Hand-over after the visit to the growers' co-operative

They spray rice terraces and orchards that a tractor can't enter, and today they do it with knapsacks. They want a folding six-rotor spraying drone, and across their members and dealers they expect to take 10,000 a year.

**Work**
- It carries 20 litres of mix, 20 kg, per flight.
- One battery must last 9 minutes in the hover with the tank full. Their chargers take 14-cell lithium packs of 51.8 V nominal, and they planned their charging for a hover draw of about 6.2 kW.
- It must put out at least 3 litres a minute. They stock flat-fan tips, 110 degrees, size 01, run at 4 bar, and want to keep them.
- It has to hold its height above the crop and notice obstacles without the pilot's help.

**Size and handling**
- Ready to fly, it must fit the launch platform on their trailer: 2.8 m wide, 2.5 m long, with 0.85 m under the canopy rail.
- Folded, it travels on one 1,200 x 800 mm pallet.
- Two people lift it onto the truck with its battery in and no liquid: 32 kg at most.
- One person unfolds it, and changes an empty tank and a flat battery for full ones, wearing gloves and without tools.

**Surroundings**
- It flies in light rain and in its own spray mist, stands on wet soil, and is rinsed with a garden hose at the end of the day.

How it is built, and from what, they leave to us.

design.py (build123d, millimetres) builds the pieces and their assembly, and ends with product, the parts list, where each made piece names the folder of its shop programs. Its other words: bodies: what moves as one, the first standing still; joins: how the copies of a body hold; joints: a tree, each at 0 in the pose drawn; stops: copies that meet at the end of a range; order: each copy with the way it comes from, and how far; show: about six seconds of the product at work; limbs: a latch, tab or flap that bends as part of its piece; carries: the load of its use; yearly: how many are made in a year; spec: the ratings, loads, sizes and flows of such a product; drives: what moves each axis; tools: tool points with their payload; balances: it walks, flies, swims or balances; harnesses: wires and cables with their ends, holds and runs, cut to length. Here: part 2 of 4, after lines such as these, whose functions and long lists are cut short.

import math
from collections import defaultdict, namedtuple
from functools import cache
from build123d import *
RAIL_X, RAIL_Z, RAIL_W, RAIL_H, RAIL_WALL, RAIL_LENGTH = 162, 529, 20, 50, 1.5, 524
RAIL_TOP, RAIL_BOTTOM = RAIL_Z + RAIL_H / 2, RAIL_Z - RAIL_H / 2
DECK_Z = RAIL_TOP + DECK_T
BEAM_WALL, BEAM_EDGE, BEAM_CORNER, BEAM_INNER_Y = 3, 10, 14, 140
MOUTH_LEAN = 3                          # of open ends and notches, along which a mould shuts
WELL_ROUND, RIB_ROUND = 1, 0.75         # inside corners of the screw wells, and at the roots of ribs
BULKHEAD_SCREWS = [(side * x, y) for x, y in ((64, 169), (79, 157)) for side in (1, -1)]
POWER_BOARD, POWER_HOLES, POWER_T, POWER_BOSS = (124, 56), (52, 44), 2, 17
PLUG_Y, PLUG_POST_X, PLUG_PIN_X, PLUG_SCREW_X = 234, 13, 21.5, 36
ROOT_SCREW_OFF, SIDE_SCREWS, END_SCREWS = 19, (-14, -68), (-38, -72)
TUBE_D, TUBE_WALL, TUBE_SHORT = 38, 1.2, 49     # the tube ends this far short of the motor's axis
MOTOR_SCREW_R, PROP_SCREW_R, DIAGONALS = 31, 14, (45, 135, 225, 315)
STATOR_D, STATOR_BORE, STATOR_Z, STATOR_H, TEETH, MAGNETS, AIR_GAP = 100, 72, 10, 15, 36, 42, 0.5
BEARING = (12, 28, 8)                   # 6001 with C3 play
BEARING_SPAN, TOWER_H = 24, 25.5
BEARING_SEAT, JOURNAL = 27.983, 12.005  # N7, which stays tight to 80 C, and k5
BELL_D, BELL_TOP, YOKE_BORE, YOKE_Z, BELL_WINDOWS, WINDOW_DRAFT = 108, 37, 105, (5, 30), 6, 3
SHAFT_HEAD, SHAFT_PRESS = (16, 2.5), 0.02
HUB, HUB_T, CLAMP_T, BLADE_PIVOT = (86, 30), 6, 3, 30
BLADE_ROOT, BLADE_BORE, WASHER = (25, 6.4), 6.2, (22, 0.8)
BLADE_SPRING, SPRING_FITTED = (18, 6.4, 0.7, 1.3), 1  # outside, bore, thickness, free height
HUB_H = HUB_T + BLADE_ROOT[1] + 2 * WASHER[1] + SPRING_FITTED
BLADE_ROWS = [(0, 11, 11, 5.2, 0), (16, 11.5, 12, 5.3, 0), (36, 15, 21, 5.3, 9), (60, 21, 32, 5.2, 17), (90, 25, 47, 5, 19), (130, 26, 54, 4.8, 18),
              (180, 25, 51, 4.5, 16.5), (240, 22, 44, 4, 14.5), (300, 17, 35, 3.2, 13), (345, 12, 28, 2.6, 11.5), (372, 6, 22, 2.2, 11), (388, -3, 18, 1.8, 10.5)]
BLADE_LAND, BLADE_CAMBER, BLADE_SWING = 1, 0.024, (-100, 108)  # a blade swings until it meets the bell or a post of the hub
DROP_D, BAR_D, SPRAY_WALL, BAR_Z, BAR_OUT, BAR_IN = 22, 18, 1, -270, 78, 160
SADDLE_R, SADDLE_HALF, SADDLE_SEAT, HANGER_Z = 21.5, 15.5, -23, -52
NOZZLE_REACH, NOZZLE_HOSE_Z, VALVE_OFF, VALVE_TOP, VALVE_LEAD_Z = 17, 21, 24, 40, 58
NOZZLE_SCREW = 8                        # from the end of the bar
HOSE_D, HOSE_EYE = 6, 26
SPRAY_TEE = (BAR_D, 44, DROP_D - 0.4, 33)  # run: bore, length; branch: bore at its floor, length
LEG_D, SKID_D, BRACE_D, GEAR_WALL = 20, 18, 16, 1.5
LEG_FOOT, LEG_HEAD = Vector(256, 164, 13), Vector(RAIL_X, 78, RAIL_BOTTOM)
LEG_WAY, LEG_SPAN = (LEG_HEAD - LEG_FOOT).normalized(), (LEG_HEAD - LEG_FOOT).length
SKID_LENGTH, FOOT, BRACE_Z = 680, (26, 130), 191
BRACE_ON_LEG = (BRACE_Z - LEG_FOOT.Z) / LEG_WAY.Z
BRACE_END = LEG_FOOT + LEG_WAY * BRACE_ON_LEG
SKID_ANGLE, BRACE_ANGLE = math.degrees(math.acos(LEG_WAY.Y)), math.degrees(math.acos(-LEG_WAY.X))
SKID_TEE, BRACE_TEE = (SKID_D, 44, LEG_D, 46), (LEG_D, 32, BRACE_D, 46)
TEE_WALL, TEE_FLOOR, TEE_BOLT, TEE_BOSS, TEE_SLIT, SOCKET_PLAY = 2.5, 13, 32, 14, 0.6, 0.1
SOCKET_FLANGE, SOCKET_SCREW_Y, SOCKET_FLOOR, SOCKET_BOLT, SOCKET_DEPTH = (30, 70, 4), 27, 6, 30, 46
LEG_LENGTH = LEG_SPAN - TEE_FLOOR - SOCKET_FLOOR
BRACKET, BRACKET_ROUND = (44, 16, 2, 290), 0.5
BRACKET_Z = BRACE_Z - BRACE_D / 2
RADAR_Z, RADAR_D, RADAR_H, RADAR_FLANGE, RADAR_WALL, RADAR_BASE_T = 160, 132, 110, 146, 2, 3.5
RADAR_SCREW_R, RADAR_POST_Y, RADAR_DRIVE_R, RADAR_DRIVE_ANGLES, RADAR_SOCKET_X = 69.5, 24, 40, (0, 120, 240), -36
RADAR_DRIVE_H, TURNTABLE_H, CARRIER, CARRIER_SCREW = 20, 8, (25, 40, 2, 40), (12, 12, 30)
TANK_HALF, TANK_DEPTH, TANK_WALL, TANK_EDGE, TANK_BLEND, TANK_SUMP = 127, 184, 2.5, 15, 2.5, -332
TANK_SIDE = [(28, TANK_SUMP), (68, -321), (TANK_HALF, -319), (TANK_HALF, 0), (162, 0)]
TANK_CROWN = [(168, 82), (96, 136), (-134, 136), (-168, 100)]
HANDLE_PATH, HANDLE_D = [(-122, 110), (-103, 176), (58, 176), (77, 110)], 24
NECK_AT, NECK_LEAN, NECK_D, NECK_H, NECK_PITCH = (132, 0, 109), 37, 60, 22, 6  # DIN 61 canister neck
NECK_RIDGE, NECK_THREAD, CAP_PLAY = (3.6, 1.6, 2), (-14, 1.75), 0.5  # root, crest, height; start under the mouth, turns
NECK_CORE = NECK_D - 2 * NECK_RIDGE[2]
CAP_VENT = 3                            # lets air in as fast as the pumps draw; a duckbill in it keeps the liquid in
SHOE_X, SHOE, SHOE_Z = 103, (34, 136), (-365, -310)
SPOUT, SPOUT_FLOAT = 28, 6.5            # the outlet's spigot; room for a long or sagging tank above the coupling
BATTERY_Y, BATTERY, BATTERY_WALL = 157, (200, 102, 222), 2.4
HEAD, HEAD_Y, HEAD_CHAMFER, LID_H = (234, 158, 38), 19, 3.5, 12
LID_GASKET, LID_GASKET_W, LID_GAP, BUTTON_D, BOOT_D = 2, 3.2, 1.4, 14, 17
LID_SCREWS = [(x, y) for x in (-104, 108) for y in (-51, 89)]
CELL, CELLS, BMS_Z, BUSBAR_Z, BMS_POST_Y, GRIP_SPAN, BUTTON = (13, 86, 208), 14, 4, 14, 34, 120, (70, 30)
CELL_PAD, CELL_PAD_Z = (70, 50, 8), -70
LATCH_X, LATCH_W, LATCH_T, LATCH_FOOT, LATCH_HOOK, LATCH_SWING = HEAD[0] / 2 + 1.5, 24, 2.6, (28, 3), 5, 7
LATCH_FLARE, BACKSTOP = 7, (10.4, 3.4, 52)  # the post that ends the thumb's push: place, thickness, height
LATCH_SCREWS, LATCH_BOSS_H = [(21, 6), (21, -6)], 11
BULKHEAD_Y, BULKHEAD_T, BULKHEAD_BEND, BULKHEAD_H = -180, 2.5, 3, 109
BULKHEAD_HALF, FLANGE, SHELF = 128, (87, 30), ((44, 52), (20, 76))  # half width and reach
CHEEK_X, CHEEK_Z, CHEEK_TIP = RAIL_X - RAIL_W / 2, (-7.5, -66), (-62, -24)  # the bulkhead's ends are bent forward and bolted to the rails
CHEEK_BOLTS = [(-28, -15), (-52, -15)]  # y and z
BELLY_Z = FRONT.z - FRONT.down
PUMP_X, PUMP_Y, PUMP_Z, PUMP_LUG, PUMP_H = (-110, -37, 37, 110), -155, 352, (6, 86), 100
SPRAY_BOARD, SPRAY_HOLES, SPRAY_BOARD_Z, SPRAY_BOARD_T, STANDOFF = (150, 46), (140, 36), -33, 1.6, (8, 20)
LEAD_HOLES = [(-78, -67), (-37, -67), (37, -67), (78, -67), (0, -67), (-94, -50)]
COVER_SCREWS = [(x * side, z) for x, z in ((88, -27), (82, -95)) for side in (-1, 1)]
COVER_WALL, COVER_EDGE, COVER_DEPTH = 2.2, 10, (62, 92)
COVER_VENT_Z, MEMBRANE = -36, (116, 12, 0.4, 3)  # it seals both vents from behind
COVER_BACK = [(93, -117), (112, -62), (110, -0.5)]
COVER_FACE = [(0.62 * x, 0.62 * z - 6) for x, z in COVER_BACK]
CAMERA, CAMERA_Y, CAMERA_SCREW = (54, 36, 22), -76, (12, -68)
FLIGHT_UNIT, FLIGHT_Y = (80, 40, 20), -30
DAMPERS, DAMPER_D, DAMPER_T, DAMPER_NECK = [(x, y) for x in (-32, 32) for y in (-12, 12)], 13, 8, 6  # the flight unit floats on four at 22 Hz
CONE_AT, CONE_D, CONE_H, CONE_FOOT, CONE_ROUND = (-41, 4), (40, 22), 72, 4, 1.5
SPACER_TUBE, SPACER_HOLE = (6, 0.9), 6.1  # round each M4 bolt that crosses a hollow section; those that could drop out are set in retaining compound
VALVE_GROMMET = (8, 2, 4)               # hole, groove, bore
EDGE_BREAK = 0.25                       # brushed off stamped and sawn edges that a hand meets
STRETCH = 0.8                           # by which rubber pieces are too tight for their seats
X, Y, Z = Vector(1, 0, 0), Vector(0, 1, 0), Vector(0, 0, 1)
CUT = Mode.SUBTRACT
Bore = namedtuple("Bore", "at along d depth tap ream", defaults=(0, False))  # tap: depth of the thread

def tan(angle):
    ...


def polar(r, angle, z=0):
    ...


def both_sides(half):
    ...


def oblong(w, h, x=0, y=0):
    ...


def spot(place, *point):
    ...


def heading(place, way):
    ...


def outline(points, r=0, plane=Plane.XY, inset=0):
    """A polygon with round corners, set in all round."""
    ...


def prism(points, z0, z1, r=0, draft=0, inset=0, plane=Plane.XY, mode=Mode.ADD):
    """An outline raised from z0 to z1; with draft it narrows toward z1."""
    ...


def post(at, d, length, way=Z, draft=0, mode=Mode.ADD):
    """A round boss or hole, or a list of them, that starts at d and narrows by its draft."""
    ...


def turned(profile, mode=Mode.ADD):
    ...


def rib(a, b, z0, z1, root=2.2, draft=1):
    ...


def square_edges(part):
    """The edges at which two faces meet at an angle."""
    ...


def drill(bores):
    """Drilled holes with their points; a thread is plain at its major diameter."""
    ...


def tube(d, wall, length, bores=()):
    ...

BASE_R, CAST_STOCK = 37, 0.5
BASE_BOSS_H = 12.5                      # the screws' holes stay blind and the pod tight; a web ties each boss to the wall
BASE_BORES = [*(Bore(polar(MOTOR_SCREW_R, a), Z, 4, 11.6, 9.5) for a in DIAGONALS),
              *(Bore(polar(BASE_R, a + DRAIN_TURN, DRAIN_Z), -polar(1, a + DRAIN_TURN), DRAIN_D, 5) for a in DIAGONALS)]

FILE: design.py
BASE_INSIDE = [(BEARING[1] / 2 + 0.5, 0), (BEARING_SEAT / 2, 0.5), (BEARING_SEAT / 2, BEARING_SPAN), (12, BEARING_SPAN), (12, TOWER_H + 1)]
STATOR_SEAT = [(STATOR_BORE / 2 - 0.52, STATOR_Z + STATOR_H), (STATOR_BORE / 2 - 0.02, STATOR_Z + STATOR_H - 0.5), (STATOR_BORE / 2 - 0.02, STATOR_Z)]


def base_casting():
    top = STATOR_Z + STATOR_H
    with BuildPart() as base:
        turned([(13.7, -CAST_STOCK), (BASE_R + 0.6, -CAST_STOCK), (BASE_R + 0.3, STATOR_Z + CAST_STOCK), (36.7, STATOR_Z + CAST_STOCK), (36.3, top), (34.4, top), (33.7, 3.5), (32.7, 2.5), (18.4, 2.5), (17.4, 3.5),
                (16.6, TOWER_H), (11.5, TOWER_H), (11.6, BEARING_SPAN - CAST_STOCK), (13.1, BEARING_SPAN - CAST_STOCK)])
        for angle in DIAGONALS:
            post(polar(MOTOR_SCREW_R, angle, 2), 8, BASE_BOSS_H, draft=2)
            rib(polar(MOTOR_SCREW_R, angle), polar(35, angle), 2, 2 + BASE_BOSS_H, 7, 2)
            rib(polar(16, angle + 45), polar(35, angle + 45), 2, 18, 2.6, 2)
    return base.part


def make_motor_base():
    with BuildPart() as base:
        add(base_casting())
        turned([(0, -1), (40, -1), (40, 0), *BASE_INSIDE, (0, TOWER_H + 1)], CUT)
        turned([*STATOR_SEAT, (BASE_R, STATOR_Z), (BASE_R, 0), (40, 0), (40, STATOR_Z + STATOR_H)], CUT)
        drill(BASE_BORES)
    return base.part


def make_stator():
    with BuildPart() as stator:
        with BuildSketch():
            Circle(STATOR_BORE / 2 + 3)
            with PolarLocations(STATOR_D / 2 - 0.8, TEETH):
                Rectangle(1.3, 6.8)
            with PolarLocations(STATOR_D / 2 - 6.5, TEETH):
                Rectangle(11, 3.4)
            Circle(STATOR_BORE / 2, mode=CUT)
        extrude(amount=STATOR_H)
        with BuildSketch(Plane.XY.offset(-3)):
            with PolarLocations(STATOR_D / 2 - 6.2, TEETH):
                Rectangle(8.6, 6.4)
        extrude(amount=STATOR_H + 6)
    return stator.part


def make_magnet_ring():
    with BuildPart() as ring:
        turned([(YOKE_BORE / 2, YOKE_Z[0]), (BELL_D / 2, YOKE_Z[0]), (BELL_D / 2, YOKE_Z[1]), (YOKE_BORE / 2, YOKE_Z[1])])
        with BuildSketch(Plane.XY.offset(STATOR_Z)):
            with PolarLocations(STATOR_D / 2 + AIR_GAP + 1.1, MAGNETS):
                Rectangle(2.2, 6.2)
        extrude(amount=STATOR_H)
    return ring.part


BELL_BORES = [Bore(polar(PROP_SCREW_R, a, BELL_TOP), -Z, 4, 13, 11) for a in DIAGONALS]
BELL_SPIGOT = [(YOKE_BORE / 2 - 0.52, 26.5), (YOKE_BORE / 2 - 0.02, 27), (YOKE_BORE / 2 - 0.02, YOKE_Z[1])]
BELL_WEB = BELL_TOP - 2.5


def bell_casting():
    with BuildPart() as bell:
        turned([(5.2, BELL_TOP), (BELL_D / 2 - 2, BELL_TOP), (BELL_D / 2 - 0.2, BELL_TOP - 1.5), (BELL_D / 2, YOKE_Z[1] - CAST_STOCK), (53, YOKE_Z[1] - CAST_STOCK), (52.8, 26.5), (50.8, 26.5), (50.4, BELL_WEB - 1), (49.4, BELL_WEB),
                (10.6, BELL_WEB), (9.8, BELL_WEB - 1), (9.4, 27), (8.2, 26), (8, BEARING_SPAN - CAST_STOCK), (5.7, BEARING_SPAN - CAST_STOCK)])
        for angle in DIAGONALS:
            post(polar(PROP_SCREW_R, angle, BELL_WEB + 1), 7.8, 7.5, -Z, 3)
            rib(polar(8, angle), polar(PROP_SCREW_R - 1, angle), BELL_WEB + 1, BELL_WEB - 6, 5, 3)
        for k in range(BELL_WINDOWS):  # two of them take the nuts of the blade bolts
            prism([(23, -7), (43, -17), (43, 17), (23, 7)], BELL_TOP, BELL_WEB, 4, -WINDOW_DRAFT, plane=Plane.XY.rotated((0, 0, k * 360 / BELL_WINDOWS)), mode=CUT)
    return bell.part


def make_bell():
    with BuildPart() as bell:
        add(bell_casting())
        turned([(0, 20), (12, 20), (12, BEARING_SPAN), (BEARING[0] / 2, BEARING_SPAN), (BEARING[0] / 2, BELL_TOP), (0, BELL_TOP)], CUT)
        turned([*BELL_SPIGOT, (56, YOKE_Z[1]), (56, BELL_SPIGOT[0][1])], CUT)
        drill(BELL_BORES)
    return bell.part


SHAFT_END = 0.3                         # short of the lower bearing's face, so that the screw clamps bell, inner rings and inner spacer
SHAFT = [(BEARING[0] / 2 - 0.5, SHAFT_END), (JOURNAL / 2, SHAFT_END + 0.8), (JOURNAL / 2, BEARING_SPAN + 0.5), ((BEARING[0] + SHAFT_PRESS) / 2, BEARING_SPAN + 1.5),
         ((BEARING[0] + SHAFT_PRESS) / 2, BELL_TOP), (SHAFT_HEAD[0] / 2 - 0.03, BELL_TOP), (SHAFT_HEAD[0] / 2 - 0.03, BELL_TOP + SHAFT_HEAD[1])]
SHAFT_BORE = Bore((0, 0, SHAFT_END), Z, 5, 13, 10.5)


def make_motor_shaft():
    with BuildPart() as shaft:
        turned([(0, SHAFT_END), *SHAFT, (0, SHAFT[-1][1])])
        drill([SHAFT_BORE])
    return shaft.part


SPACER = (BEARING[1] - 0.1, 1.95, BEARING_SPAN - 2 * BEARING[2])


def make_bearing_spacer():
    return tube(*SPACER)


INNER_SPACER = (15.9, 1.9, SPACER[2])


def make_inner_spacer():
    return tube(*INNER_SPACER)


# ---------------------------------------------------------------- propeller
HUB_BORES = [*(Bore(polar(PROP_SCREW_R, a), Z, 4.3, HUB_H + 1) for a in DIAGONALS), *(Bore((k * BLADE_PIVOT, 0, 0), Z, 6, HUB_T + 2, ream=True) for k in (1, -1)), Bore((0, 0, 0), Z, SHAFT_HEAD[0], HUB_T + 2, ream=True)]


def hub_casting():
    with BuildPart() as hub:
        prism(oblong(*HUB), 0, HUB_T, 13, 2)
        for angle in DIAGONALS:
            post(polar(PROP_SCREW_R, angle, HUB_H), 7.4, HUB_H - HUB_T, -Z, -2)
        post((0, 0, 0), SHAFT_HEAD[0] - 1.6, HUB_T, draft=-3, mode=CUT)
    return hub.part


def make_blade_hub():
    with BuildPart() as hub:
        add(hub_casting())
        drill(HUB_BORES)
    return hub.part


CLAMP_HOLES = [*((p.X, p.Y, 4.3) for p in (polar(PROP_SCREW_R, a) for a in DIAGONALS)), (BLADE_PIVOT, 0, 6.1), (-BLADE_PIVOT, 0, 6.1), (0, 0, 12)]
CLAMP_PLAN = both_sides([(14, -18), (HUB[0] / 2, -10), (HUB[0] / 2, 10), (14, 18)])


def make_blade_clamp():
    with BuildPart() as clamp:
        prism(CLAMP_PLAN, 0, CLAMP_T, 10)
        for x, y, d in CLAMP_HOLES:
            post((x, y, 0), d, CLAMP_T, mode=CUT)
    return clamp.part


def make_blade_washer():
    return tube(WASHER[0], (WASHER[0] - BLADE_BORE) / 2, WASHER[1])


def camber_point(row, u, hand):
    """The middle of the blade's section, at the share u of the chord behind the leading edge."""
    x, lead, trail, _, angle = row
    y = lead - u * (lead + trail)
    return Vector(x, hand * y, y * tan(angle) + 4 * BLADE_CAMBER * min(1, angle / 5) * (lead + trail) * u * (1 - u))


def blade(hand):
    stations = (0, 0.04, 0.12, 0.25, 0.42, 0.6, 0.8, 1)
    r, t = BLADE_ROOT[0] / 2, BLADE_ROOT[1] / 2
    with BuildPart() as part:
        sections = []
        for row in BLADE_ROWS:
            back, face = ([camber_point(row, u, hand) + Z * k * (BLADE_LAND + (row[3] - BLADE_LAND) * 2.6 * math.sqrt(u) * (1 - u)) / 2 for u in stations] for k in (1, -1))
            curves = [Edge.make_spline(points, parameters=[u ** 0.7 for u in stations]) for points in (back, face)]
            sections.append(Face(Wire([curves[0], Edge.make_line(back[-1], face[-1]), curves[1], Edge.make_line(face[0], back[0])])))
        loft(sections)
        turned([(0, -t), (r - 0.2, -t), (r, 0), (r - 0.2, t), (0, t)])
        post((0, 0, -t), BLADE_BORE, 2 * t, mode=CUT)
        post((0.15 - r, 0, 0), 8, 1, -X, mode=CUT)  # a flat for the gate
        for k in (1, -1):  # cored from both faces, under the washers
            turned([(5.8, k * t), (6.2, k * (t - 1.1)), (8.8, k * (t - 1.1)), (9.2, k * t)], CUT)
    return part.part


def make_blade_ccw():
    return blade(1)


def make_blade_cw():
    return blade(-1)


# ---------------------------------------------------------------- tees, spray bars, landing gear
def branch_way(angle):
    return X.rotate(Axis.Y, -angle)


def tee_body(sizes, angle, start=0):
    run_d, run_length, branch_d, branch_length = sizes
    post((-run_length / 2, 0, 0), run_d + 2 * TEE_WALL + 0.6, run_length, X)
    post(branch_way(angle) * start, branch_d + 2 * TEE_WALL, branch_length - start, branch_way(angle))


SPRAY_TEE_FLOOR = -16
SPRAY_TEE_CORES = [(Z * SPRAY_TEE_FLOOR, SPRAY_TEE[2] + SOCKET_PLAY, Z), *((Vector(), SPRAY_TEE[0] + SOCKET_PLAY, way) for way in (X, -X))]


def make_spray_tee():
    with BuildPart() as tee:
        tee_body(SPRAY_TEE, 90, SPRAY_TEE_FLOOR - TEE_WALL)
        fillet(tee.edges().sort_by(Axis.Z)[0], 3)
        post(Z * (SPRAY_TEE_FLOOR - TEE_WALL), SPRAY_TEE[2] + 2 * TEE_WALL - 6, 0.85, -Z, 85)
        for at, d, way in SPRAY_TEE_CORES:
            post(at, d, 60, way, -0.5, CUT)
    return tee.part


def tee_half(sizes, angle, hand):
    """One of two shells that are bolted through both tubes."""
    run_d, run_length, branch_d, branch_length = sizes
    way, stout = branch_way(angle), branch_d > run_d
    with BuildPart() as half:
        tee_body(sizes, angle, (TEE_FLOOR - 2) * stout)
        if stout:
            post(way * (TEE_FLOOR - 2), branch_d + 2 * TEE_WALL, 7, -way, 30)
        post([at + Y * hand * TEE_BOSS for at in (Vector(), way * TEE_BOLT)], 8.4, 7, -Y * hand, -3)
        split(bisect_by=Plane(origin=Y * hand * TEE_SLIT / 2, z_dir=Y * hand))
        post(-X * run_length, run_d, 2 * run_length, X, mode=CUT)
        post(way * TEE_FLOOR, branch_d, branch_length, way, mode=CUT)
        post(Vector(), branch_d - 2 * GEAR_WALL, TEE_FLOOR, way, mode=CUT)
        post([Vector(), way * TEE_BOLT], 4.5, TEE_BOSS, Y * hand, mode=CUT)
    return half.part


def make_skid_tee_a():
    return tee_half(SKID_TEE, SKID_ANGLE, 1)


def make_skid_tee_b():
    return tee_half(SKID_TEE, SKID_ANGLE, -1)


def make_brace_tee_a():
    return tee_half(BRACE_TEE, BRACE_ANGLE, 1)


def make_brace_tee_b():
    return tee_half(BRACE_TEE, BRACE_ANGLE, -1)


DROP_LENGTH = -SADDLE_R - BAR_Z - BAR_D / 2
DROP_BORES = [Bore((0, DROP_D / 2, VALVE_LEAD_Z - BAR_D / 2), -Y, VALVE_GROMMET[0], 4)]


def make_drop_tube():
    return tube(DROP_D, SPRAY_WALL, DROP_LENGTH, DROP_BORES)


BAR_BORES = [Bore((BAR_D / 2, 0, z), -X, 3.1, 3) for z in (NOZZLE_SCREW, BAR_OUT + BAR_IN - NOZZLE_SCREW)]


def make_spray_bar():
    return tube(BAR_D, SPRAY_WALL, BAR_OUT + BAR_IN, BAR_BORES)


RING_W, RING_BORE = 6, 36               # stretched over the tube


def make_hose_ring():
    with BuildPart() as ring:
        with BuildSketch():
            Circle(TUBE_D / 2 + 2.5)
            with Locations((HOSE_EYE, 0)):
                Circle(HOSE_D / 2 + 2.8)
                Circle(HOSE_D / 2, mode=CUT)
            Circle(RING_BORE / 2, mode=CUT)
        extrude(amount=RING_W / 2, both=True)
    return ring.part


LEG_BORES = [Bore((LEG_D / 2, 0, TEE_BOLT - TEE_FLOOR), -X, 4.8, LEG_D + 1), Bore((LEG_D / 2, 0, LEG_SPAN - TEE_FLOOR - SOCKET_BOLT), -X, 4.5, LEG_D + 1),
             Bore((0, LEG_D / 2, BRACE_ON_LEG - TEE_FLOOR), -Y, 4.5, LEG_D + 1)]
SKID_BORES = [Bore((SKID_D / 2, 0, SKID_LENGTH / 2 + end * LEG_FOOT.Y), -X, 4.5, SKID_D + 1) for end in (-1, 1)]


def make_leg():
    return tube(LEG_D, GEAR_WALL, LEG_LENGTH, LEG_BORES)


def make_skid():
    return tube(SKID_D, GEAR_WALL, SKID_LENGTH, SKID_BORES)


BRACE_LENGTH = 2 * (BRACE_END.X - TEE_FLOOR)
BRACE_ACROSS = Vector(-LEG_WAY.Y, LEG_WAY.Z, 0).normalized()
BRACE_BORES = [Bore((BRACE_D / 2, 0, BRACE_LENGTH / 2), -X, 4.5, BRACE_D + 1), Bore((BRACE_D / 2, 0, BRACE_LENGTH / 2), -X, SPACER_HOLE, 4),
               *(Bore(BRACE_ACROSS * BRACE_D / 2 + Z * (BRACE_LENGTH / 2 + side * (BRACE_END.X - TEE_BOLT)), -BRACE_ACROSS, 4.5, BRACE_D + 1) for side in (-1, 1))]


def make_brace():
    return tube(BRACE_D, GEAR_WALL, BRACE_LENGTH, BRACE_BORES)


def make_foot():
    with BuildPart() as foot:
        post((0, 0, -4), *FOOT)
        fillet(foot.edges().sort_by(Axis.Z)[0], 6)
        chamfer(foot.edges().sort_by(Axis.Z)[-1], 2)
        post((0, 0, 0), SKID_D - STRETCH, FOOT[1], mode=CUT)
    return foot.part


def socket_axes(hand):
    """Down the leg, and outward along its cross bolt."""
    down = Vector(-LEG_WAY.X, -hand * LEG_WAY.Y, -LEG_WAY.Z)
    return down, (X - down * down.X).normalized()


SOCKET_R = LEG_D / 2 + 2.5 + (SOCKET_DEPTH - SOCKET_BOLT) * tan(1) + 0.05  # at the cross bolt


def socket_bores(hand):
    down, across = socket_axes(hand)
    return [*(Bore((0, k * SOCKET_SCREW_Y, 0), -Z, 4.5, 5) for k in (1, -1)), Bore(down * SOCKET_BOLT + across * 14, -across, 4.5, 28)]


def socket_moulding(hand):
    down, _ = socket_axes(hand)
    width, length, thick = SOCKET_FLANGE
    with BuildPart() as socket:
        post(down * SOCKET_DEPTH, LEG_D + 5, SOCKET_DEPTH + 5, -down, -1)
        split(bisect_by=Plane.XY, keep=Keep.BOTTOM)
        loft([outline(oblong(width, length), 10), outline(oblong(width, length), 10, Plane(down * (thick / -down.Z)), 0.2)], ruled=True)
        post(down * SOCKET_FLOOR, LEG_D + SOCKET_PLAY, SOCKET_DEPTH, down, -0.5, CUT)
        post(down * SOCKET_FLOOR, LEG_D - 2 * GEAR_WALL, 12, -down, 1, CUT)
    return socket.part


def leg_socket(hand):
    with BuildPart() as socket:
        add(socket_moulding(hand))
        drill(socket_bores(hand))
    return socket.part


def make_leg_socket_a():
    return leg_socket(1)


def make_leg_socket_b():
    return leg_socket(-1)


# ---------------------------------------------------------------- radar
BRACKET_BORES = [Bore((0, k * y, 0), -Z, 4.5, 3) for y in (BRACE_END.Y, RADAR_POST_Y) for k in (1, -1)]
RADAR_POST_H = BRACKET_Z - BRACKET[2] - RADAR_Z
RADAR_BORES = [*(Bore((0, k * RADAR_POST_Y, RADAR_POST_H), -Z, 4, 14, 12.5) for k in (1, -1)), *(Bore(polar(RADAR_SCREW_R, a), Z, 3, 9, 7.5) for a in DIAGONALS),
               *(Bore(polar(RADAR_DRIVE_R, a), Z, 3.4, 4) for a in RADAR_DRIVE_ANGLES), Bore((RADAR_SOCKET_X, 0, RADAR_BASE_T), -Z, 10.2, 11)]
SEAL, SEAL_SEAT, RADOME_LIP = (127, 2), (132.4, 1.6), 3.5  # O-ring: bore, cord; its seat: diameter, depth
RADOME_ROUND = (0.8, 0.5)               # under the lip, clear of the screws' heads, and in the O-ring's seat
DRIVE_SEAL = (88, 2)                    # round the screws and the socket of the drive
BRACKET_SECTION = both_sides([(BRACKET[0] / 2, 0), (BRACKET[0] / 2, -BRACKET[1]), (BRACKET[0] / 2 - BRACKET[2], -BRACKET[1]), (BRACKET[0] / 2 - BRACKET[2], -BRACKET[2])])


def make_radar_bracket():
    with BuildPart() as bracket:
        prism(BRACKET_SECTION, -BRACKET[3] / 2, BRACKET[3] / 2, BRACKET_ROUND, plane=Plane.XZ)
        chamfer(bracket.faces().filter_by(Axis.Y).edges(), EDGE_BREAK)
        drill(BRACKET_BORES)
    return bracket.part


def radar_base_casting():
    with BuildPart() as base:
        groove = [(DRIVE_SEAL[0] / 2 + r, z) for r, z in ((-0.15, 0), (0, SEAL_SEAT[1]), (2.5, SEAL_SEAT[1]), (2.65, 0))]
        turned([(0, 0), *groove, (61, 0), (61.4, -7), (SEAL[0] / 2 - 0.15, -7), (SEAL[0] / 2 + 0.1, 0), (RADAR_FLANGE / 2 + 1, 0), (RADAR_FLANGE / 2 + 0.8, RADAR_BASE_T), (0, RADAR_BASE_T)])
        for k in (1, -1):
            post((0, k * RADAR_POST_Y, RADAR_POST_H), 8, RADAR_POST_H - 1, -Z, -1.5)
            rib((-18, k * RADAR_POST_Y), (18, k * RADAR_POST_Y), 1, RADAR_POST_H, 3, 1.5)
        for angle in DIAGONALS:
            post(polar(RADAR_SCREW_R, angle, 1), 7, 5, draft=3)
    return base.part


def make_radar_base():
    with BuildPart() as base:
        add(radar_base_casting())
        drill(RADAR_BORES)
    return base.part


@cache
def radome_skin(inset):
    with BuildPart() as skin:
        post((0, 0, 0), RADAR_D - 2 * inset, RADAR_H - inset, -Z, 1)
        fillet(skin.edges().sort_by(Axis.Z)[0], 12 - inset)
    return skin.part


def make_radome():
    with BuildPart() as radome:
        add(radome_skin(0))
        post((0, 0, 0), RADAR_FLANGE + 2, RADOME_LIP, -Z, 3)
        fillet(radome.edges(Select.NEW), RADOME_ROUND[0])
        add(radome_skin(RADAR_WALL), mode=CUT)
        with BuildPart(mode=CUT) as seat:
            post((0, 0, 0), *SEAL_SEAT, -Z)
            fillet(seat.edges().sort_by(Axis.Z)[0], RADOME_ROUND[1])
        for angle in DIAGONALS:
            post(polar(RADAR_SCREW_R, angle), 3.4, RADOME_LIP, -Z, mode=CUT)
    return radome.part


CARRIER_BORES = [bore for k in (1, -1) for bore in (Bore((k * CARRIER_SCREW[0], CARRIER_SCREW[1], 0), Z, 3.4, 3), Bore((k * CARRIER_SCREW[0], 0, CARRIER_SCREW[2]), Y, 3.4, 3))]


def make_antenna_carrier():
    width, height, wall, length = CARRIER
    with BuildPart() as carrier:
        prism([(0, 0), (width, 0), (width, wall), (wall, wall), (wall, height), (0, height)], -length / 2, length / 2, plane=Plane.YZ)
        drill(CARRIER_BORES)
    return carrier.part


# ---------------------------------------------------------------- tank
NECK = Pos(NECK_AT) * Rot(0, NECK_LEAN, 0)
TANK_BORES = [Bore((0, 0, TANK_SUMP), Z, 20, 5), Bore(spot(NECK, 0, 0, NECK_H), heading(NECK, -Z), 50, 5)]


def neck_thread(start, turns, play=0):
    """The ridge round the neck, in half turns; with play it is the groove in the cap. z = 0 is the mouth."""
    foot, crest, height = NECK_RIDGE
    r, halves = NECK_CORE / 2, []
    for k in range(math.ceil(2 * turns)):
        z = start + k * NECK_PITCH / 2
        flank = [(r - 0.5, foot / 2 + 0.25 + play), (r + height + play, crest / 2 + 0.6 * play)]
        section = outline([*((x, z - w) for x, w in flank), *((x, z + w) for x, w in reversed(flank))], plane=Plane.XZ)
        path = Edge.make_helix(NECK_PITCH, NECK_PITCH * min(0.5, turns - k / 2), r, center=(0, 0, z))
        halves.append(Rot(0, 0, 40 + 180 * k) * Solid.sweep(section.face(), path, is_frenet=True))
    return halves


def tank_profile(y, inset):
    with BuildSketch(Plane.XZ.offset(-y)) as profile:
        Polygon(*TANK_SIDE, *TANK_CROWN, *((-x, z) for x, z in reversed(TANK_SIDE)), align=None)
        corners = profile.vertices()
        fillet([v for v in corners if (abs(v.X), v.Y) != (TANK_HALF, 0)], TANK_EDGE + 3)
        fillet([v for v in profile.vertices() if (round(abs(v.X)), round(v.Y)) == (TANK_HALF, 0)], 3)
        if inset:
            offset(amount=-inset)
    return profile.sketch


def flute(start, way, length, inset):
    """A shallow round groove that stiffens a flat wall."""
    with BuildPart(mode=Mode.PRIVATE) as groove:
        post(Vector(start) - way * inset, 48 + 2 * inset, length + 2 * inset, way)
        fillet(groove.edges().filter_by(GeomType.CIRCLE), 20 + inset)
    add(groove.part, mode=CUT)

@cache
def tank_skin(inset):
    half = TANK_DEPTH / 2 - inset
    with BuildPart() as skin:
        loft([tank_profile(y, inset + abs(y) * tan(1)) for y in (-half, 0, half)], ruled=True)
        fillet(skin.edges().group_by(Axis.Y)[0] + skin.edges().group_by(Axis.Y)[-1], TANK_EDGE - inset)
        for k in (1, -1):
            for x, low, high, deep in ((0, -380, -50, 9), (-72, -290, -60, 4), (72, -290, -60, 4)):
                flute((x, k * (TANK_DEPTH / 2 + 24 - deep), low), Z, high - low, inset)
            flute((-135, k * (TANK_DEPTH / 2 + 24 - 3), 92), X, 250, inset)
        with BuildLine(Plane.XZ) as path:
            FilletPolyline(*HANDLE_PATH, radius=18)
        with BuildSketch(Plane(origin=path.line @ 0, x_dir=Y, z_dir=path.line % 0)):
            Circle(HANDLE_D / 2 - inset)
        sweep(path=path.line)
        for (x0, z0), (x1, z1) in (HANDLE_PATH[:2], HANDLE_PATH[2:]):
            lean, r, roof = (x1 - x0) / (z1 - z0), HANDLE_D / 2 - inset, TANK_CROWN[1][1] - inset
            for z, flare in ((roof - 2, TANK_BLEND + 0.6 * inset + 2), (roof + TANK_BLEND + 0.6 * inset + 1, -1)):
                with BuildSketch(Plane((x0 + lean * (z - z0), 0, z), Y)):
                    Ellipse(r + flare, r * math.hypot(1, lean) + flare)
            loft(ruled=True)
        post(spot(NECK, 0, 0, -10), NECK_CORE - 2 * inset, NECK_H + 10 - inset, heading(NECK, Z))
        post(spot(NECK, 0, 0, -2 - inset), NECK_CORE + 2 * TANK_BLEND + 4 - 0.8 * inset, TANK_BLEND + 5, heading(NECK, Z), 45)
        for ridge in [] if inset else neck_thread(*NECK_THREAD):
            add(NECK * Pos(0, 0, NECK_H) * ridge)
    return skin.part


def make_tank():
    with BuildPart() as tank:
        add(tank_skin(0))
        add(tank_skin(TANK_WALL), mode=CUT)
        drill(TANK_BORES)
    return tank.part


def shoe_skin(inset):
    with BuildPart() as skin:
        prism(oblong(*SHOE, SHOE_X), SHOE_Z[1], SHOE_Z[0] + inset, 9, 2, inset)
        fillet(skin.edges().group_by(Axis.Z)[0], 5 - inset)
    return skin.part


def make_tank_shoe():
    """A hollow foot, welded under the tank's floor, that keeps the outlet off the ground."""
    with BuildPart() as shoe:
        add(shoe_skin(0))
        add(shoe_skin(TANK_WALL), mode=CUT)
        add(tank_skin(0), mode=CUT)
    return shoe.part


# ---------------------------------------------------------------- battery
HEAD_PLAN = oblong(*HEAD[:2], 0, HEAD_Y)
SOCKET_Y = PLUG_Y - BATTERY_Y
SOCKET_BODY, LID_BOSS, BATTERY_ROUND = (54, 24), 11, BATTERY_WALL / 2
LID_CORNERS = [oblong(30, 30, x + math.copysign(10, x), y + math.copysign(10, y)) for x, y in LID_SCREWS]


@cache
def case_skin(inset):
    with BuildPart() as skin:
        prism(oblong(*BATTERY[:2]), inset, inset - BATTERY[2], 8, 0.6, inset)
        fillet(skin.edges().group_by(Axis.Z)[0], 4 - inset)
        with BuildPart() as head:
            prism(HEAD_PLAN, HEAD[2], inset, 8, 1, inset)
            chamfer(head.edges().group_by(Axis.Z)[0], HEAD_CHAMFER - 0.6 * inset)
            with BuildPart(mode=CUT) as recesses:
                for corner in LID_CORNERS:
                    prism(corner, HEAD[2] - LID_BOSS + inset, -1, 5, -1.5, -inset)
                if not inset:
                    fillet(recesses.edges().group_by(Axis.Z)[-1], BATTERY_ROUND)
            if inset == BATTERY_WALL:
                fillet(head.edges(Select.NEW), BATTERY_ROUND)
        if not inset:
            shoulder = skin.faces().filter_by_position(Axis.Z, -0.1, 0.1).sort_by(SortBy.AREA)[-1]
            fillet(shoulder.inner_wires()[0].edges(), BATTERY_ROUND)
    return skin.part


def make_battery_case():
    with BuildPart() as case:
        add(case_skin(0))
        add(case_skin(BATTERY_WALL), mode=CUT)
        split(bisect_by=Plane.XY.offset(HEAD[2] - LID_GAP), keep=Keep.BOTTOM)
        bosses = [(x, y, HEAD[2]) for x, y in LID_SCREWS]
        post(bosses, 7.2, LID_BOSS - 1, -Z, -0.5)
        fillet(case.edges(Select.NEW), RIB_ROUND)
        post(bosses, 2.9, LID_BOSS, -Z, 0.5, CUT)
        prism(oblong(*SOCKET_BODY, 0, SOCKET_Y), 0, BATTERY_WALL, 3, inset=-0.15, mode=CUT)
    return case.part


def make_lid_gasket():
    with BuildPart() as gasket:
        prism(HEAD_PLAN, 0, LID_GASKET, 8)
        prism(HEAD_PLAN, 0, LID_GASKET, 8, inset=LID_GASKET_W, mode=CUT)
    return gasket.part


@cache
def lid_skin(inset):
    with BuildPart() as skin:
        prism(HEAD_PLAN, 0, LID_H - inset, 8, 2, inset)
        fillet(skin.edges().group_by(Axis.Z)[-1], 5 - inset)
        with BuildPart(mode=CUT) as recesses:
            for corner in [*LID_CORNERS, oblong(20, LATCH_W + 12, HEAD[0] / 2 + 4)]:
                prism(corner, BATTERY_WALL - inset, LID_H + 1, 5, -2, -inset)
            if not inset:
                fillet(recesses.edges().group_by(Axis.Z)[0], BATTERY_ROUND)
        if inset == BATTERY_WALL:
            fillet(skin.edges(Select.NEW).filter_by_position(Axis.Z, 0.1, LID_H), BATTERY_ROUND)
    return skin.part


def make_battery_lid():
    with BuildPart() as lid:
        add(lid_skin(0))
        add(lid_skin(BATTERY_WALL), mode=CUT)
        for y in (-12, 12):
            rib((-104, y), (104, y), LID_H - 1, 2, 1.7)
            fillet(lid.edges(Select.NEW), RIB_ROUND)
        for x, y, d in [*((x, y, 3.8) for x, y in LID_SCREWS), (GRIP_SPAN / 2, 0, 5.5), (-GRIP_SPAN / 2, 0, 5.5), (*BUTTON, BOOT_D)]:
            post((x, y, 0), d, LID_H, mode=CUT)
    return lid.part


LATCH_BORES = [Bore((x, y, LATCH_FOOT[1]), -Z, 4.5, LATCH_FOOT[1] + 1) for x, y in LATCH_SCREWS]


def latch_moulding():
    """A spring arm whose hook clicks over a ledge of the lid; a thumb pushes its tip outward."""
    (reach, foot), ledge = LATCH_FOOT, HEAD[2] + BATTERY_WALL + 0.5
    back, stout, high = BACKSTOP
    side = [(0, 0), (reach, 0), (reach, foot), (back + stout, foot), (back + LATCH_T, high), (back, high), (back, foot), (LATCH_T + 1, foot), (LATCH_T, foot + 1.5),
            (LATCH_T, ledge + LATCH_T), (-1, ledge + LATCH_T), (-1, ledge + 4), (LATCH_T, ledge + 11), (LATCH_T + LATCH_FLARE, ledge + 24), (LATCH_FLARE, ledge + 24), (-LATCH_HOOK, ledge + 1.5), (-LATCH_HOOK, ledge), (0, ledge)]
    with BuildPart() as latch:
        for k in (1, -1):
            prism(side, 0, k * LATCH_W / 2, draft=0.55, plane=Plane.XZ)
    return latch.part


def make_battery_latch():
    with BuildPart() as latch:
        add(latch_moulding())
        drill(LATCH_BORES)
    return latch.part


def make_cell_pad():
    with BuildPart() as pad:
        prism(oblong(*CELL_PAD[:2]), 0, CELL_PAD[2], 5)
    return pad.part


BUSBAR = (16, SOCKET_Y - BMS_POST_Y, 2)


def make_busbar():
    width, span, thick = BUSBAR
    with BuildPart() as bar:
        prism(oblong(width, span + width), 0, thick, 4)
        for k in (1, -1):
            post((0, k * span / 2, 0), 5.5, thick, mode=CUT)
    return bar.part


# ---------------------------------------------------------------- nose: the origin is the top of the bulkhead's front face
LUG_Z = PUMP_Z + PUMP_LUG[1] - BELLY_Z
BULKHEAD_HOLES = [*((x, z, 4.2) for x, z in oblong(*SPRAY_HOLES, 0, SPRAY_BOARD_Z) + COVER_SCREWS), *((x, z, 10) for x, z in LEAD_HOLES),
                  *((x + k * PUMP_LUG[0], LUG_Z, 3.4) for x in (*PUMP_X, 0) for k in (1, -1))]
BEND_OUT = BULKHEAD_BEND + BULKHEAD_T
BULKHEAD_SIDE = [(SHELF[0][0], BEND_OUT + 1.6 - BULKHEAD_H), (BULKHEAD_HALF, BEND_OUT + 1.6 - BULKHEAD_H), (BULKHEAD_HALF, -84), (CHEEK_X - 12, CHEEK_Z[1])]
CHEEK_SIDE = [(-10, CHEEK_Z[1]), CHEEK_TIP, (CHEEK_TIP[0], CHEEK_Z[0])]
SHELF_SIDE = [(SHELF[1][0], -SHELF[1][1]), (SHELF[1][0], -SHELF[0][1]), (SHELF[0][0], -SHELF[0][1])]


def make_bulkhead():
    t, h = BULKHEAD_T, BULKHEAD_H
    with BuildPart() as bulkhead:
        with BuildSketch(Plane.YZ) as section:
            Polygon((FLANGE[1], 0), (0, 0), (0, t - h), (-SHELF[1][1], t - h), (-SHELF[1][1], -h), (t, -h), (t, -t), (FLANGE[1], -t), align=None)
            for corners, r in (([(0, 0), (t, -h)], BEND_OUT), ([(t, -t), (0, t - h)], BULKHEAD_BEND)):
                fillet([v for v in section.vertices() if (round(v.X, 3), round(v.Y, 3)) in corners], r)
        extrude(amount=CHEEK_X - BEND_OUT, both=True)
        prism(both_sides([(SHELF[0][0], -h - 5), *BULKHEAD_SIDE, (CHEEK_X, CHEEK_Z[1]), (CHEEK_X, CHEEK_Z[0]), (FLANGE[0], CHEEK_Z[0]), (FLANGE[0], 5)]), -100, 100, 1.5, plane=Plane.XZ, mode=Mode.INTERSECT)
        prism(both_sides([*SHELF_SIDE, (SHELF[0][0], -10), (CHEEK_X, -10), (CHEEK_X, 10), (FLANGE[0], 10), FLANGE]), -h - 1, 1, 1.5, mode=Mode.INTERSECT)
        with BuildPart():
            with BuildSketch(Plane.XY.offset(CHEEK_Z[1])) as angle:
                Polygon((CHEEK_X - BEND_OUT - 1, 0), (CHEEK_X - t, 0), (CHEEK_X - t, CHEEK_TIP[0]), (CHEEK_X, CHEEK_TIP[0]), (CHEEK_X, t), (CHEEK_X - BEND_OUT - 1, t), align=None)
                for corner, r in (((CHEEK_X, t), BEND_OUT), ((CHEEK_X - t, 0), BULKHEAD_BEND)):
                    fillet(angle.vertices().sort_by_distance(corner)[0], r)
            extrude(amount=CHEEK_Z[0] - CHEEK_Z[1])
            prism([(10, CHEEK_Z[1]), *CHEEK_SIDE, (10, CHEEK_Z[0])], 0, CHEEK_X, 1.5, plane=Plane.YZ, mode=Mode.INTERSECT)
            mirror(about=Plane.YZ)
        chamfer(square_edges(bulkhead.part), EDGE_BREAK)
        post([(x, FLIGHT_Y + y, -h) for x, y in DAMPERS], DAMPER_NECK, t, mode=CUT)
        for x, z, d in BULKHEAD_HOLES:
            post((x, 0, z), d, t, Y, mode=CUT)
        post([(x, -y - BULKHEAD_Y, 0) for x, y in BULKHEAD_SCREWS], 4.5, t, -Z, mode=CUT)
        for k in (1, -1):
            post([(k * CHEEK_X, y, z) for y, z in CHEEK_BOLTS], 4.8, t, -X * k, mode=CUT)
            post((k * CAMERA_SCREW[0], CAMERA_SCREW[1], -h), 3.4, t, mode=CUT)
    return bulkhead.part


@cache
def cover_skin(inset):
    shoulder, depth = COVER_DEPTH
    back = both_sides(COVER_BACK)
    with BuildPart() as skin:
        loft([outline(back, 0, Plane.XZ, inset), outline(back, 0, Plane.XZ.offset(shoulder - 0.5 * inset), inset + shoulder * tan(1.5)),
              outline(both_sides(COVER_FACE), 0, Plane.XZ.offset(depth - inset), 0.8 * inset)], ruled=True)
        fillet([e for e in skin.edges() if e.center().Y < -1], COVER_EDGE - inset)
        with BuildPart(mode=CUT) as wells:
            post([(x, BULKHEAD_T - STANDOFF[1] - COVER_WALL + inset, z) for x, z in COVER_SCREWS], 7.5 + 1.5 * inset, depth, -Y, -0.7)
            fillet(wells.edges().group_by(Axis.Y)[-1], 1 + 0.75 * inset)
        if inset == COVER_WALL:
            fillet(skin.edges(Select.NEW), COVER_WALL / 2)
    return skin.part


COVER_NOTCH, COVER_NOTCH_DEPTH = oblong(176, 12, 0, -2), 58  # cables rise into the beam here
COVER_WINDOWS = [oblong(CAMERA[0] + 2, CAMERA[2] + 7, 0, CAMERA[2] / 2 - BULKHEAD_H), *(oblong(52, 6, k * 29, COVER_VENT_Z) for k in (1, -1)),
                 *([(k * 35, -99), (k * 58, -95), (k * 58, -86), (k * 35, -90)] for k in (1, -1))]


def make_front_cover():
    with BuildPart() as cover:
        add(cover_skin(0))
        add(cover_skin(COVER_WALL), mode=CUT)
        prism(COVER_NOTCH, 0, COVER_NOTCH_DEPTH, draft=MOUTH_LEAN, plane=Plane.XZ, mode=CUT)
        for window in COVER_WINDOWS:
            prism(window, 60, COVER_DEPTH[1] + 1, 2.5, 0.6, plane=Plane.XZ, mode=CUT)
        for x, z in COVER_SCREWS:
            post((x, 0, z), 3.4, 30, -Y, mode=CUT)
    return cover.part


CONE_EARS = [(s - CONE_AT[0], -ROOT_SCREW_OFF - CONE_AT[1]) for s in SIDE_SCREWS]


@cache
def cone_skin(inset):
    with BuildPart() as skin:
        turned([(0, 0), (CONE_D[0] / 2 - inset, 0), (CONE_D[1] / 2 + 4 - inset, 26), (CONE_D[1] / 2 - inset, CONE_H - inset), (0, CONE_H - inset)])
        fillet(skin.edges().filter_by(GeomType.CIRCLE).sort_by(Axis.Z)[-1], 4 - inset)
    return skin.part


def make_antenna_cone():
    with BuildPart() as cone:
        prism(both_sides([(42, -31), (14, 22)]), 0, CONE_FOOT, 7, 3)
        add(cone_skin(0))
        fillet(cone.edges(Select.NEW), CONE_ROUND)
        add(cone_skin(2), mode=CUT)
        for x, y in CONE_EARS:
            post((x, y, 0), 5.5, CONE_FOOT, draft=-1, mode=CUT)
    return cone.part


# ---------------------------------------------------------------- bought parts
def make_screw(name):
    kind, size = name.split()
    d, length = map(float, size.lstrip("M").split("x"))
    if kind == "ISO4762":
        r, h, key = {3: 2.75, 4: 3.5, 5: 4.25}[d], d, {3: 2.5, 4: 3, 5: 4}[d]
        head = [(r, 0), (r, 0.9 * h), (0.9 * r, h)]
    elif kind == "ISO7380":
        r, h, key = 0.95 * d, 0.55 * d, (d + 1) / 2
        head = [(r, 0), (r, 0.15 * h), (0.8 * r, 0.6 * h), (0.45 * r, h)]
    else:
        r, h, key = 0.95 * d, 0.83 * d, 0
        head = [(r, 0), (r, 0.58 * h), (0.65 * r, h)]
    tip = [(0.38 * d, -length), (d / 2, 0.12 * d - length)] if key else [(0.1 * d, -length), (d / 2, 0.8 * d - length)]
    with BuildPart() as screw:
        turned([(0, -length), *tip, (d / 2, 0), *head, (0, h)])
        with BuildSketch(Plane.XY.offset(h)):
            if key:
                RegularPolygon(key / 2, 6, major_radius=False)
            else:
                Rectangle(d, d / 4)
                Rectangle(d / 4, d)
        extrude(amount=-0.55 * h, mode=CUT)
    return screw.part


def make_lock_nut(d):
    flats, body, height = {4: (7, 3.2, 5), 5: (8, 4.7, 6.2), 6: (10, 5.2, 7)}[d]
    with BuildPart() as nut:
        with BuildSketch():
            RegularPolygon(flats / 2, 6, major_radius=False)
        extrude(amount=body)
        post((0, 0, body), 0.94 * flats, height - body, draft=18)
        post((0, 0, 0), d, height, mode=CUT)
    return nut.part


def make_round(d, length, bore=0):
    """Dowels, bushes, washers, standoffs, bearing rings and pads."""
    with BuildPart() as part:
        turned([(bore / 2, 0), (d / 2, 0), (d / 2, length), (bore / 2, length)])
    return part.part


def make_o_ring(bore, cord):
    with BuildPart() as ring:
        Torus((bore + cord) / 2, cord / 2)
    return ring.part


def make_thin_nut():
    with BuildPart() as nut:
        with BuildSketch():
            RegularPolygon(5, 6, major_radius=False)
            Circle(3, mode=CUT)
        extrude(amount=3.2)
    return nut.part


SHOULDER, SHOULDER_THREAD = HUB_H + CLAMP_T, 8  # the plain shank lies in both clamp and hub


def make_blade_bolt():
    with BuildPart() as bolt:
        turned([(0, 3), (4.5, 3), (5.5, 2), (5.5, 0), (2.99, 0), (2.99, -SHOULDER), (2.5, -SHOULDER), (2.5, -SHOULDER - SHOULDER_THREAD), (0, -SHOULDER - SHOULDER_THREAD)])
        with BuildSketch(Plane.XY.offset(3)):
            RegularPolygon(1.5, 6, major_radius=False)
        extrude(amount=-2.2, mode=CUT)
    return bolt.part


def make_blade_spring():
    d, bore, thick, free = BLADE_SPRING
    with BuildPart() as spring:
        with BuildSketch(Plane.XZ):
            with BuildLine():
                for z in (0, thick):
                    ThreePointArc((-d / 2, z), (0, z + free - thick), (d / 2, z))
                for x in (-d / 2, d / 2):
                    Line((x, 0), (x, thick))
            make_face()
        extrude(amount=d, both=True)
        post((0, 0, -1), d - 0.1, 4, mode=Mode.INTERSECT)
        post((0, 0, -1), bore, 4, mode=CUT)
    return spring.part


def make_grommet(hole, wall, bore):
    with BuildPart() as grommet:
        turned([(bore / 2, -1.5), (hole / 2 + 2, -1.5), (hole / 2 + 2, 0), (hole / 2, 0), (hole / 2, wall), (hole / 2 + 0.6, wall + 0.3), (hole / 2 - 1, wall + 1.5), (bore / 2, wall + 1.5)])
    return grommet.part


def clip_reach(bore):
    return bore / 2 + 3


def make_push_clip(bore):
    with BuildPart() as clip:
        post((0, 0, -4.5), 3.4, 4.5)
        post([(0, 0, -z) for z in (0.7, 1.6, 2.5, 3.4)], 5.5, 0.5, -Z, 50)
        post((0, 0, 0), 8, 2.4, draft=20)
        post((-3, 0, clip_reach(bore)), bore + 3, 6, X)
        post((-3, 0, clip_reach(bore)), bore, 6, X, mode=CUT)
    return clip.part


def make_rail_plug():
    with BuildPart() as plug:
        prism(oblong(RAIL_W, RAIL_H), 0, 1.5, 2)
        prism(oblong(RAIL_W - 5, RAIL_H - 5), -7, 0, 1)
        for z in (-2.5, -4.5, -6.5):
            prism(oblong(RAIL_W, RAIL_H), z, z + 0.6, 2, inset=RAIL_WALL - 0.3)
        prism(oblong(RAIL_W - 7.4, RAIL_H - 7.4), -7, 0, mode=CUT)
    return plug.part


ROD = (9, 104, 8)                       # diameter, length, stud


def make_radio_antenna():
    with BuildPart() as rod:
        turned([(0, ROD[2]), (3, ROD[2]), (3, 0), (5.5, 0), (ROD[0] / 2, -8), (ROD[0] / 2, 1.5 - ROD[1]), (3, -ROD[1]), (0, -ROD[1])])
    return rod.part


HELIX_Z = 28


def make_satellite_antenna():
    with BuildPart() as helix:
        turned([(0, HELIX_Z), (10, HELIX_Z), (10, HELIX_Z + 4), (7, HELIX_Z + 4), (7, CONE_H - 2), (0, CONE_H - 2)])
    return helix.part


def make_spray_valve():
    with BuildPart() as valve:
        post((0, 0, SPRAY_TEE[3]), DROP_D + 5, VALVE_TOP - SPRAY_TEE[3])
        prism(oblong(10, 12, 0, 15), SPRAY_TEE[3], VALVE_TOP)
        post((0, VALVE_OFF, -4), 19, VALVE_TOP + 4)
        post((0, VALVE_OFF + 3, VALVE_TOP), 8, 8)
        post((-15, VALVE_OFF, NOZZLE_HOSE_Z), 8, 30, X)
        post((0, 0, 0), DROP_D, VALVE_TOP, mode=CUT)
        post((0, VALVE_OFF + 2.5, NOZZLE_HOSE_Z - 2), 3, 40, mode=CUT)
        post((-15, VALVE_OFF, NOZZLE_HOSE_Z), 3.6, 30, X, mode=CUT)
    return valve.part


NOZZLE_SEAT = -2


def make_nozzle_body():
    with BuildPart() as nozzle:
        post((-NOZZLE_REACH, 0, 0), BAR_D, NOZZLE_REACH - 4, X)
        post((0, 0, NOZZLE_SEAT), 28.6, 10, -Z, mode=CUT)
        turned([(0, NOZZLE_SEAT - 3), (8, NOZZLE_SEAT - 3), (8, NOZZLE_SEAT), (11, NOZZLE_SEAT), (11, 13), (7, 16), (7, 25), (4, 27), (0, 27)])
        post((-NOZZLE_REACH - 14, 0, 0), BAR_D - 2 * SPRAY_WALL - 0.2, 14, X)
        post((-NOZZLE_REACH - NOZZLE_SCREW, 0, -BAR_D / 2), 2.4, 11, mode=CUT)
        post((-18, 0, NOZZLE_HOSE_Z), 8, 18, X)
        post((-18, 0, NOZZLE_HOSE_Z), 3.6, 18, X, mode=CUT)
        post((0, 0, NOZZLE_HOSE_Z + 2.5), 4.4, 30, -Z, mode=CUT)
    return nozzle.part


def make_nozzle_cap():
    with BuildPart() as cap:  # bayonet cap with a 110-01 flat fan tip
        turned([(r, NOZZLE_SEAT - down) for r, down in ((8, 0), (13, 0), (14, 11), (10, 15), (5, 15), (4, 21), (0.5, 21), (2, 3), (8, 3))])
        for k in (1, -1):
            prism(oblong(6, 8, 0, k * 15), NOZZLE_SEAT - 12, NOZZLE_SEAT - 0.5, 2)
    return cap.part


PUMP_BACK = BULKHEAD_Y + BULKHEAD_T - PUMP_Y
PUMP_OUTLET = (0, 25, 46)


def make_pump():
    with BuildPart() as pump:
        turned([(0, -12), (4, -12), (4, -5), (7, -5), (7, 0), (19, 0), (22, 3), (22, 16), (20, 17), (20, 36), (22, 37), (22, 44), (18, 47), (18, PUMP_H - 3), (15, PUMP_H), (0, PUMP_H)])
        prism(oblong(26, 12, 0, PUMP_BACK + 6), PUMP_LUG[1] - 6, PUMP_LUG[1] + 6)
        post((0, PUMP_OUTLET[1], 20), 13, 14)
        post(PUMP_OUTLET, 8, 13, -Z)
        turned([(0, 26), (9, 26), (9, 38), (2.55, 38), (2.55, 52), (12.5, 52), (12.5, 88), (2.55, 88), (2.55, 95.1), (0, 95.1)], CUT)
        for k in (1, -1):
            post((k * PUMP_LUG[0], PUMP_BACK, PUMP_LUG[1]), 3, 8, Y, mode=CUT)
    return pump.part


def make_pump_rotor():
    with BuildPart() as rotor:
        turned([(0, 28), (2.5, 28), (2.5, 52.1), (12, 52.1), (12, 87.9), (2.5, 87.9), (2.5, 95), (0, 95)])
        post((1.2, 0, 29), 13, 6)
    return rotor.part


METER_PORTS, METER_INLET = [(-7, -12), (-7, 2), (7, 2), (7, -12)], (0, 22)


def make_flow_meter():
    with BuildPart() as meter:
        prism(oblong(28, 56, 0, PUMP_BACK + 28), 0, PUMP_H - 4, 2)
        for x, y in METER_PORTS:
            post((x, y, 0), 8, 12, -Z)
        post((*METER_INLET, 0), 13, 12, -Z)
        for k in (1, -1):
            post((k * PUMP_LUG[0], PUMP_BACK, PUMP_LUG[1]), 3, 8, Y, mode=CUT)
    return meter.part


COUPLING_PORT, COUPLING_H = 11, DECK_Z + TANK_SUMP - BRACKET_Z - 4 - SPOUT_FLOAT


def make_outlet_valve():
    with BuildPart() as valve:
        turned([(0, 34), (9, 34), (9.9, 0), (17, 0), (17, -4), (8, -4), (8, 1 - SPOUT), (7, -SPOUT), (4, -SPOUT), (4, 31), (0, 31)])
        for z in (5.5, 15, 24.5):
            post((-12, 0, z), 6, 24, X, mode=CUT)
    return valve.part


def make_coupling():
    with BuildPart() as coupling:
        prism(oblong(36, 2 * RADAR_POST_Y + 12), 0, 3, 8)
        post((0, 0, 0), 32, COUPLING_H)
        post((0, 0, COUPLING_PORT), 13, 18, -Y)
        turned([(0, 4), (8.1, 4), (8.1, COUPLING_H - 5), (14, COUPLING_H), (0, COUPLING_H)], CUT)
        post((0, 0, COUPLING_PORT), 7, 18, -Y, mode=CUT)
        for k in (1, -1):
            post((0, k * RADAR_POST_Y, 0), 4.5, 3, mode=CUT)
    return coupling.part


GASKET, GASKET_SQUEEZED = (58, 2, 48), 1.7


def make_tank_cap():
    r, bore = NECK_D / 2, NECK_CORE / 2 + CAP_PLAY
    with BuildPart() as cap:
        turned([(CAP_VENT / 2, 0), (bore, 0), (bore, -19), (r + 3, -19), (r + 3, 1), (r + 1, 3), (7, 3), (6, 6), (CAP_VENT / 2, 6)])  # the duckbill is not drawn
        for groove in neck_thread(NECK_THREAD[0] - NECK_PITCH - GASKET_SQUEEZED + 0.8 * CAP_PLAY, 2.9, CAP_PLAY):
            add(groove, mode=CUT)
        with BuildSketch(Plane.XY.offset(-17)):
            with PolarLocations(r + 3, 18):
                Rectangle(2.4, 4)
        extrude(amount=17)
    return cap.part


def make_radar_drive():
    with BuildPart() as drive:
        turned([(0, 0), (48, 0), (48, -8), (34, -10), (34, -RADAR_DRIVE_H), (6.05, -RADAR_DRIVE_H), (6.05, -3), (0, -3)])
        post((RADAR_SOCKET_X, 0, 0), 10, 8)
        for angle in RADAR_DRIVE_ANGLES:
            post(polar(RADAR_DRIVE_R, angle), 3, 7, -Z, mode=CUT)
    return drive.part


def make_radar_turntable():
    with BuildPart() as table:
        turned([(0, 0), (26, 0), (26, TURNTABLE_H - 0.1), (6, TURNTABLE_H - 0.1), (6, TURNTABLE_H + RADAR_DRIVE_H - 3.1), (0, TURNTABLE_H + RADAR_DRIVE_H - 3.1)])
        for k in (1, -1):
            post((k * CARRIER_SCREW[0], CARRIER_SCREW[1], 0), 3, 7, mode=CUT)
    return table.part


def make_radar_antenna():
    with BuildPart() as antenna:
        prism(oblong(100, 68), 0, 9, 4, plane=Plane.XZ)
        with BuildSketch(Plane.XZ.offset(9)):
            with GridLocations(11, 1, 8, 1):
                Rectangle(4, 54)
        extrude(amount=0.3)
        prism(oblong(56, 34, 0, 16), -34, -27, 3)  # a second array looks down, for the height above the crop
        with BuildSketch(Plane((0, 17, -34))):
            with GridLocations(11, 1, 4, 1):
                Rectangle(4, 24)
        extrude(amount=-0.3)
        for k in (1, -1):
            post((k * CARRIER_SCREW[0], 0, 8), 3, 7.5, -Y, mode=CUT)
    return antenna.part


def make_cell():
    with BuildPart() as cell:
        prism(oblong(*CELL[:2]), 0, CELL[2])
        for k in (1, -1):
            prism(oblong(1, 24, 0, k * 20), CELL[2], BATTERY[2] - BATTERY_WALL + BMS_Z)
    return cell.part


def make_battery_manager():
    with BuildPart() as manager:
        prism(oblong(186, 88), 0, 2, 3)
        prism(oblong(110, 44, 0, -10), 2, 12, 2)
        post((*BUTTON, 2), BUTTON_D, HEAD[2] + LID_H - BMS_Z - 1)
        for k in (1, -1):
            post((k * PLUG_POST_X, BMS_POST_Y, 2), 12, BUSBAR_Z - BMS_Z - 2)
            post((k * PLUG_POST_X, BMS_POST_Y, 0.5), 5, BUSBAR_Z, mode=CUT)
    return manager.part


PLUG_H, PLUG_FLANGE, PLUG_PIN, PLUG_FLOAT = 26, 4, (5, 21), 0.8
PLUG_BLADES = [(3, 16, PLUG_POST_X, 15), (1.2, 6, 3.5, 10)]  # power and data: thickness, width, x, length
SOCKET_DROP = DECK_Z - RAIL_BOTTOM - PLUG_H - 0.5
PLUG_POST = BEAM_WALL + POWER_BOSS


def make_battery_socket():
    with BuildPart() as socket:
        prism(oblong(*SOCKET_BODY), -SOCKET_DROP, BATTERY_WALL, 3)
        prism(oblong(*SOCKET_BODY), BATTERY_WALL, 6, 3, inset=-3)
        for k in (1, -1):
            post((k * PLUG_POST_X, 0, 6), 12, BUSBAR_Z - 6)
            post((k * PLUG_POST_X, 0, BUSBAR_Z), 5, 10, -Z, mode=CUT)
            for thick, wide, x, length in PLUG_BLADES:  # the sprung fingers in each slot are not drawn
                prism(oblong(thick, wide, k * x), -SOCKET_DROP, length + 1 - SOCKET_DROP, inset=-PLUG_FLOAT - 0.2, mode=CUT)
            post((k * PLUG_PIN_X, 0, -SOCKET_DROP), PLUG_PIN[0] + 2 * PLUG_FLOAT, PLUG_PIN[1] + 1, mode=CUT)
            post((k * PLUG_PIN_X, 0, -SOCKET_DROP), PLUG_PIN[0] + 4, 3, draft=30, mode=CUT)
    return socket.part


def make_battery_plug():
    with BuildPart() as plug:
        prism(oblong(2 * PLUG_SCREW_X + 14, SOCKET_BODY[1] + 6), 0, PLUG_FLANGE, 6)
        prism(oblong(*SOCKET_BODY), PLUG_FLANGE, PLUG_H, 3)
        for k in (1, -1):
            for thick, wide, x, length in PLUG_BLADES:
                prism(oblong(thick, wide, k * x), PLUG_H, PLUG_H + length - thick)
                prism(oblong(thick, wide, k * x), PLUG_H + length - thick, PLUG_H + length, draft=18)
            post((k * PLUG_PIN_X, 0, PLUG_H), PLUG_PIN[0], PLUG_PIN[1] - 4)
            post((k * PLUG_PIN_X, 0, PLUG_H + PLUG_PIN[1] - 4), PLUG_PIN[0], 4, draft=22)
            post((k * PLUG_SCREW_X, 0, 0), 4.5, PLUG_FLANGE, mode=CUT)
            post((k * PLUG_POST_X, 0, 0), 11, PLUG_POST, -Z)
            post((k * PLUG_POST_X, 0, -PLUG_POST), 5, 10, mode=CUT)
    return plug.part


def make_handle():
    with BuildPart() as handle:
        prism(both_sides([(GRIP_SPAN / 2 + 9, 0), (GRIP_SPAN / 2 + 7, 28), (GRIP_SPAN / 2 - 4, 38)]), -10, 10, plane=Plane.XZ)
        prism(oblong(GRIP_SPAN - 18, 56), -10, 10, 8, plane=Plane.XZ, mode=CUT)
        for k in (1, -1):
            post((k * GRIP_SPAN / 2, 0, 0), 5, 10, mode=CUT)
    return handle.part
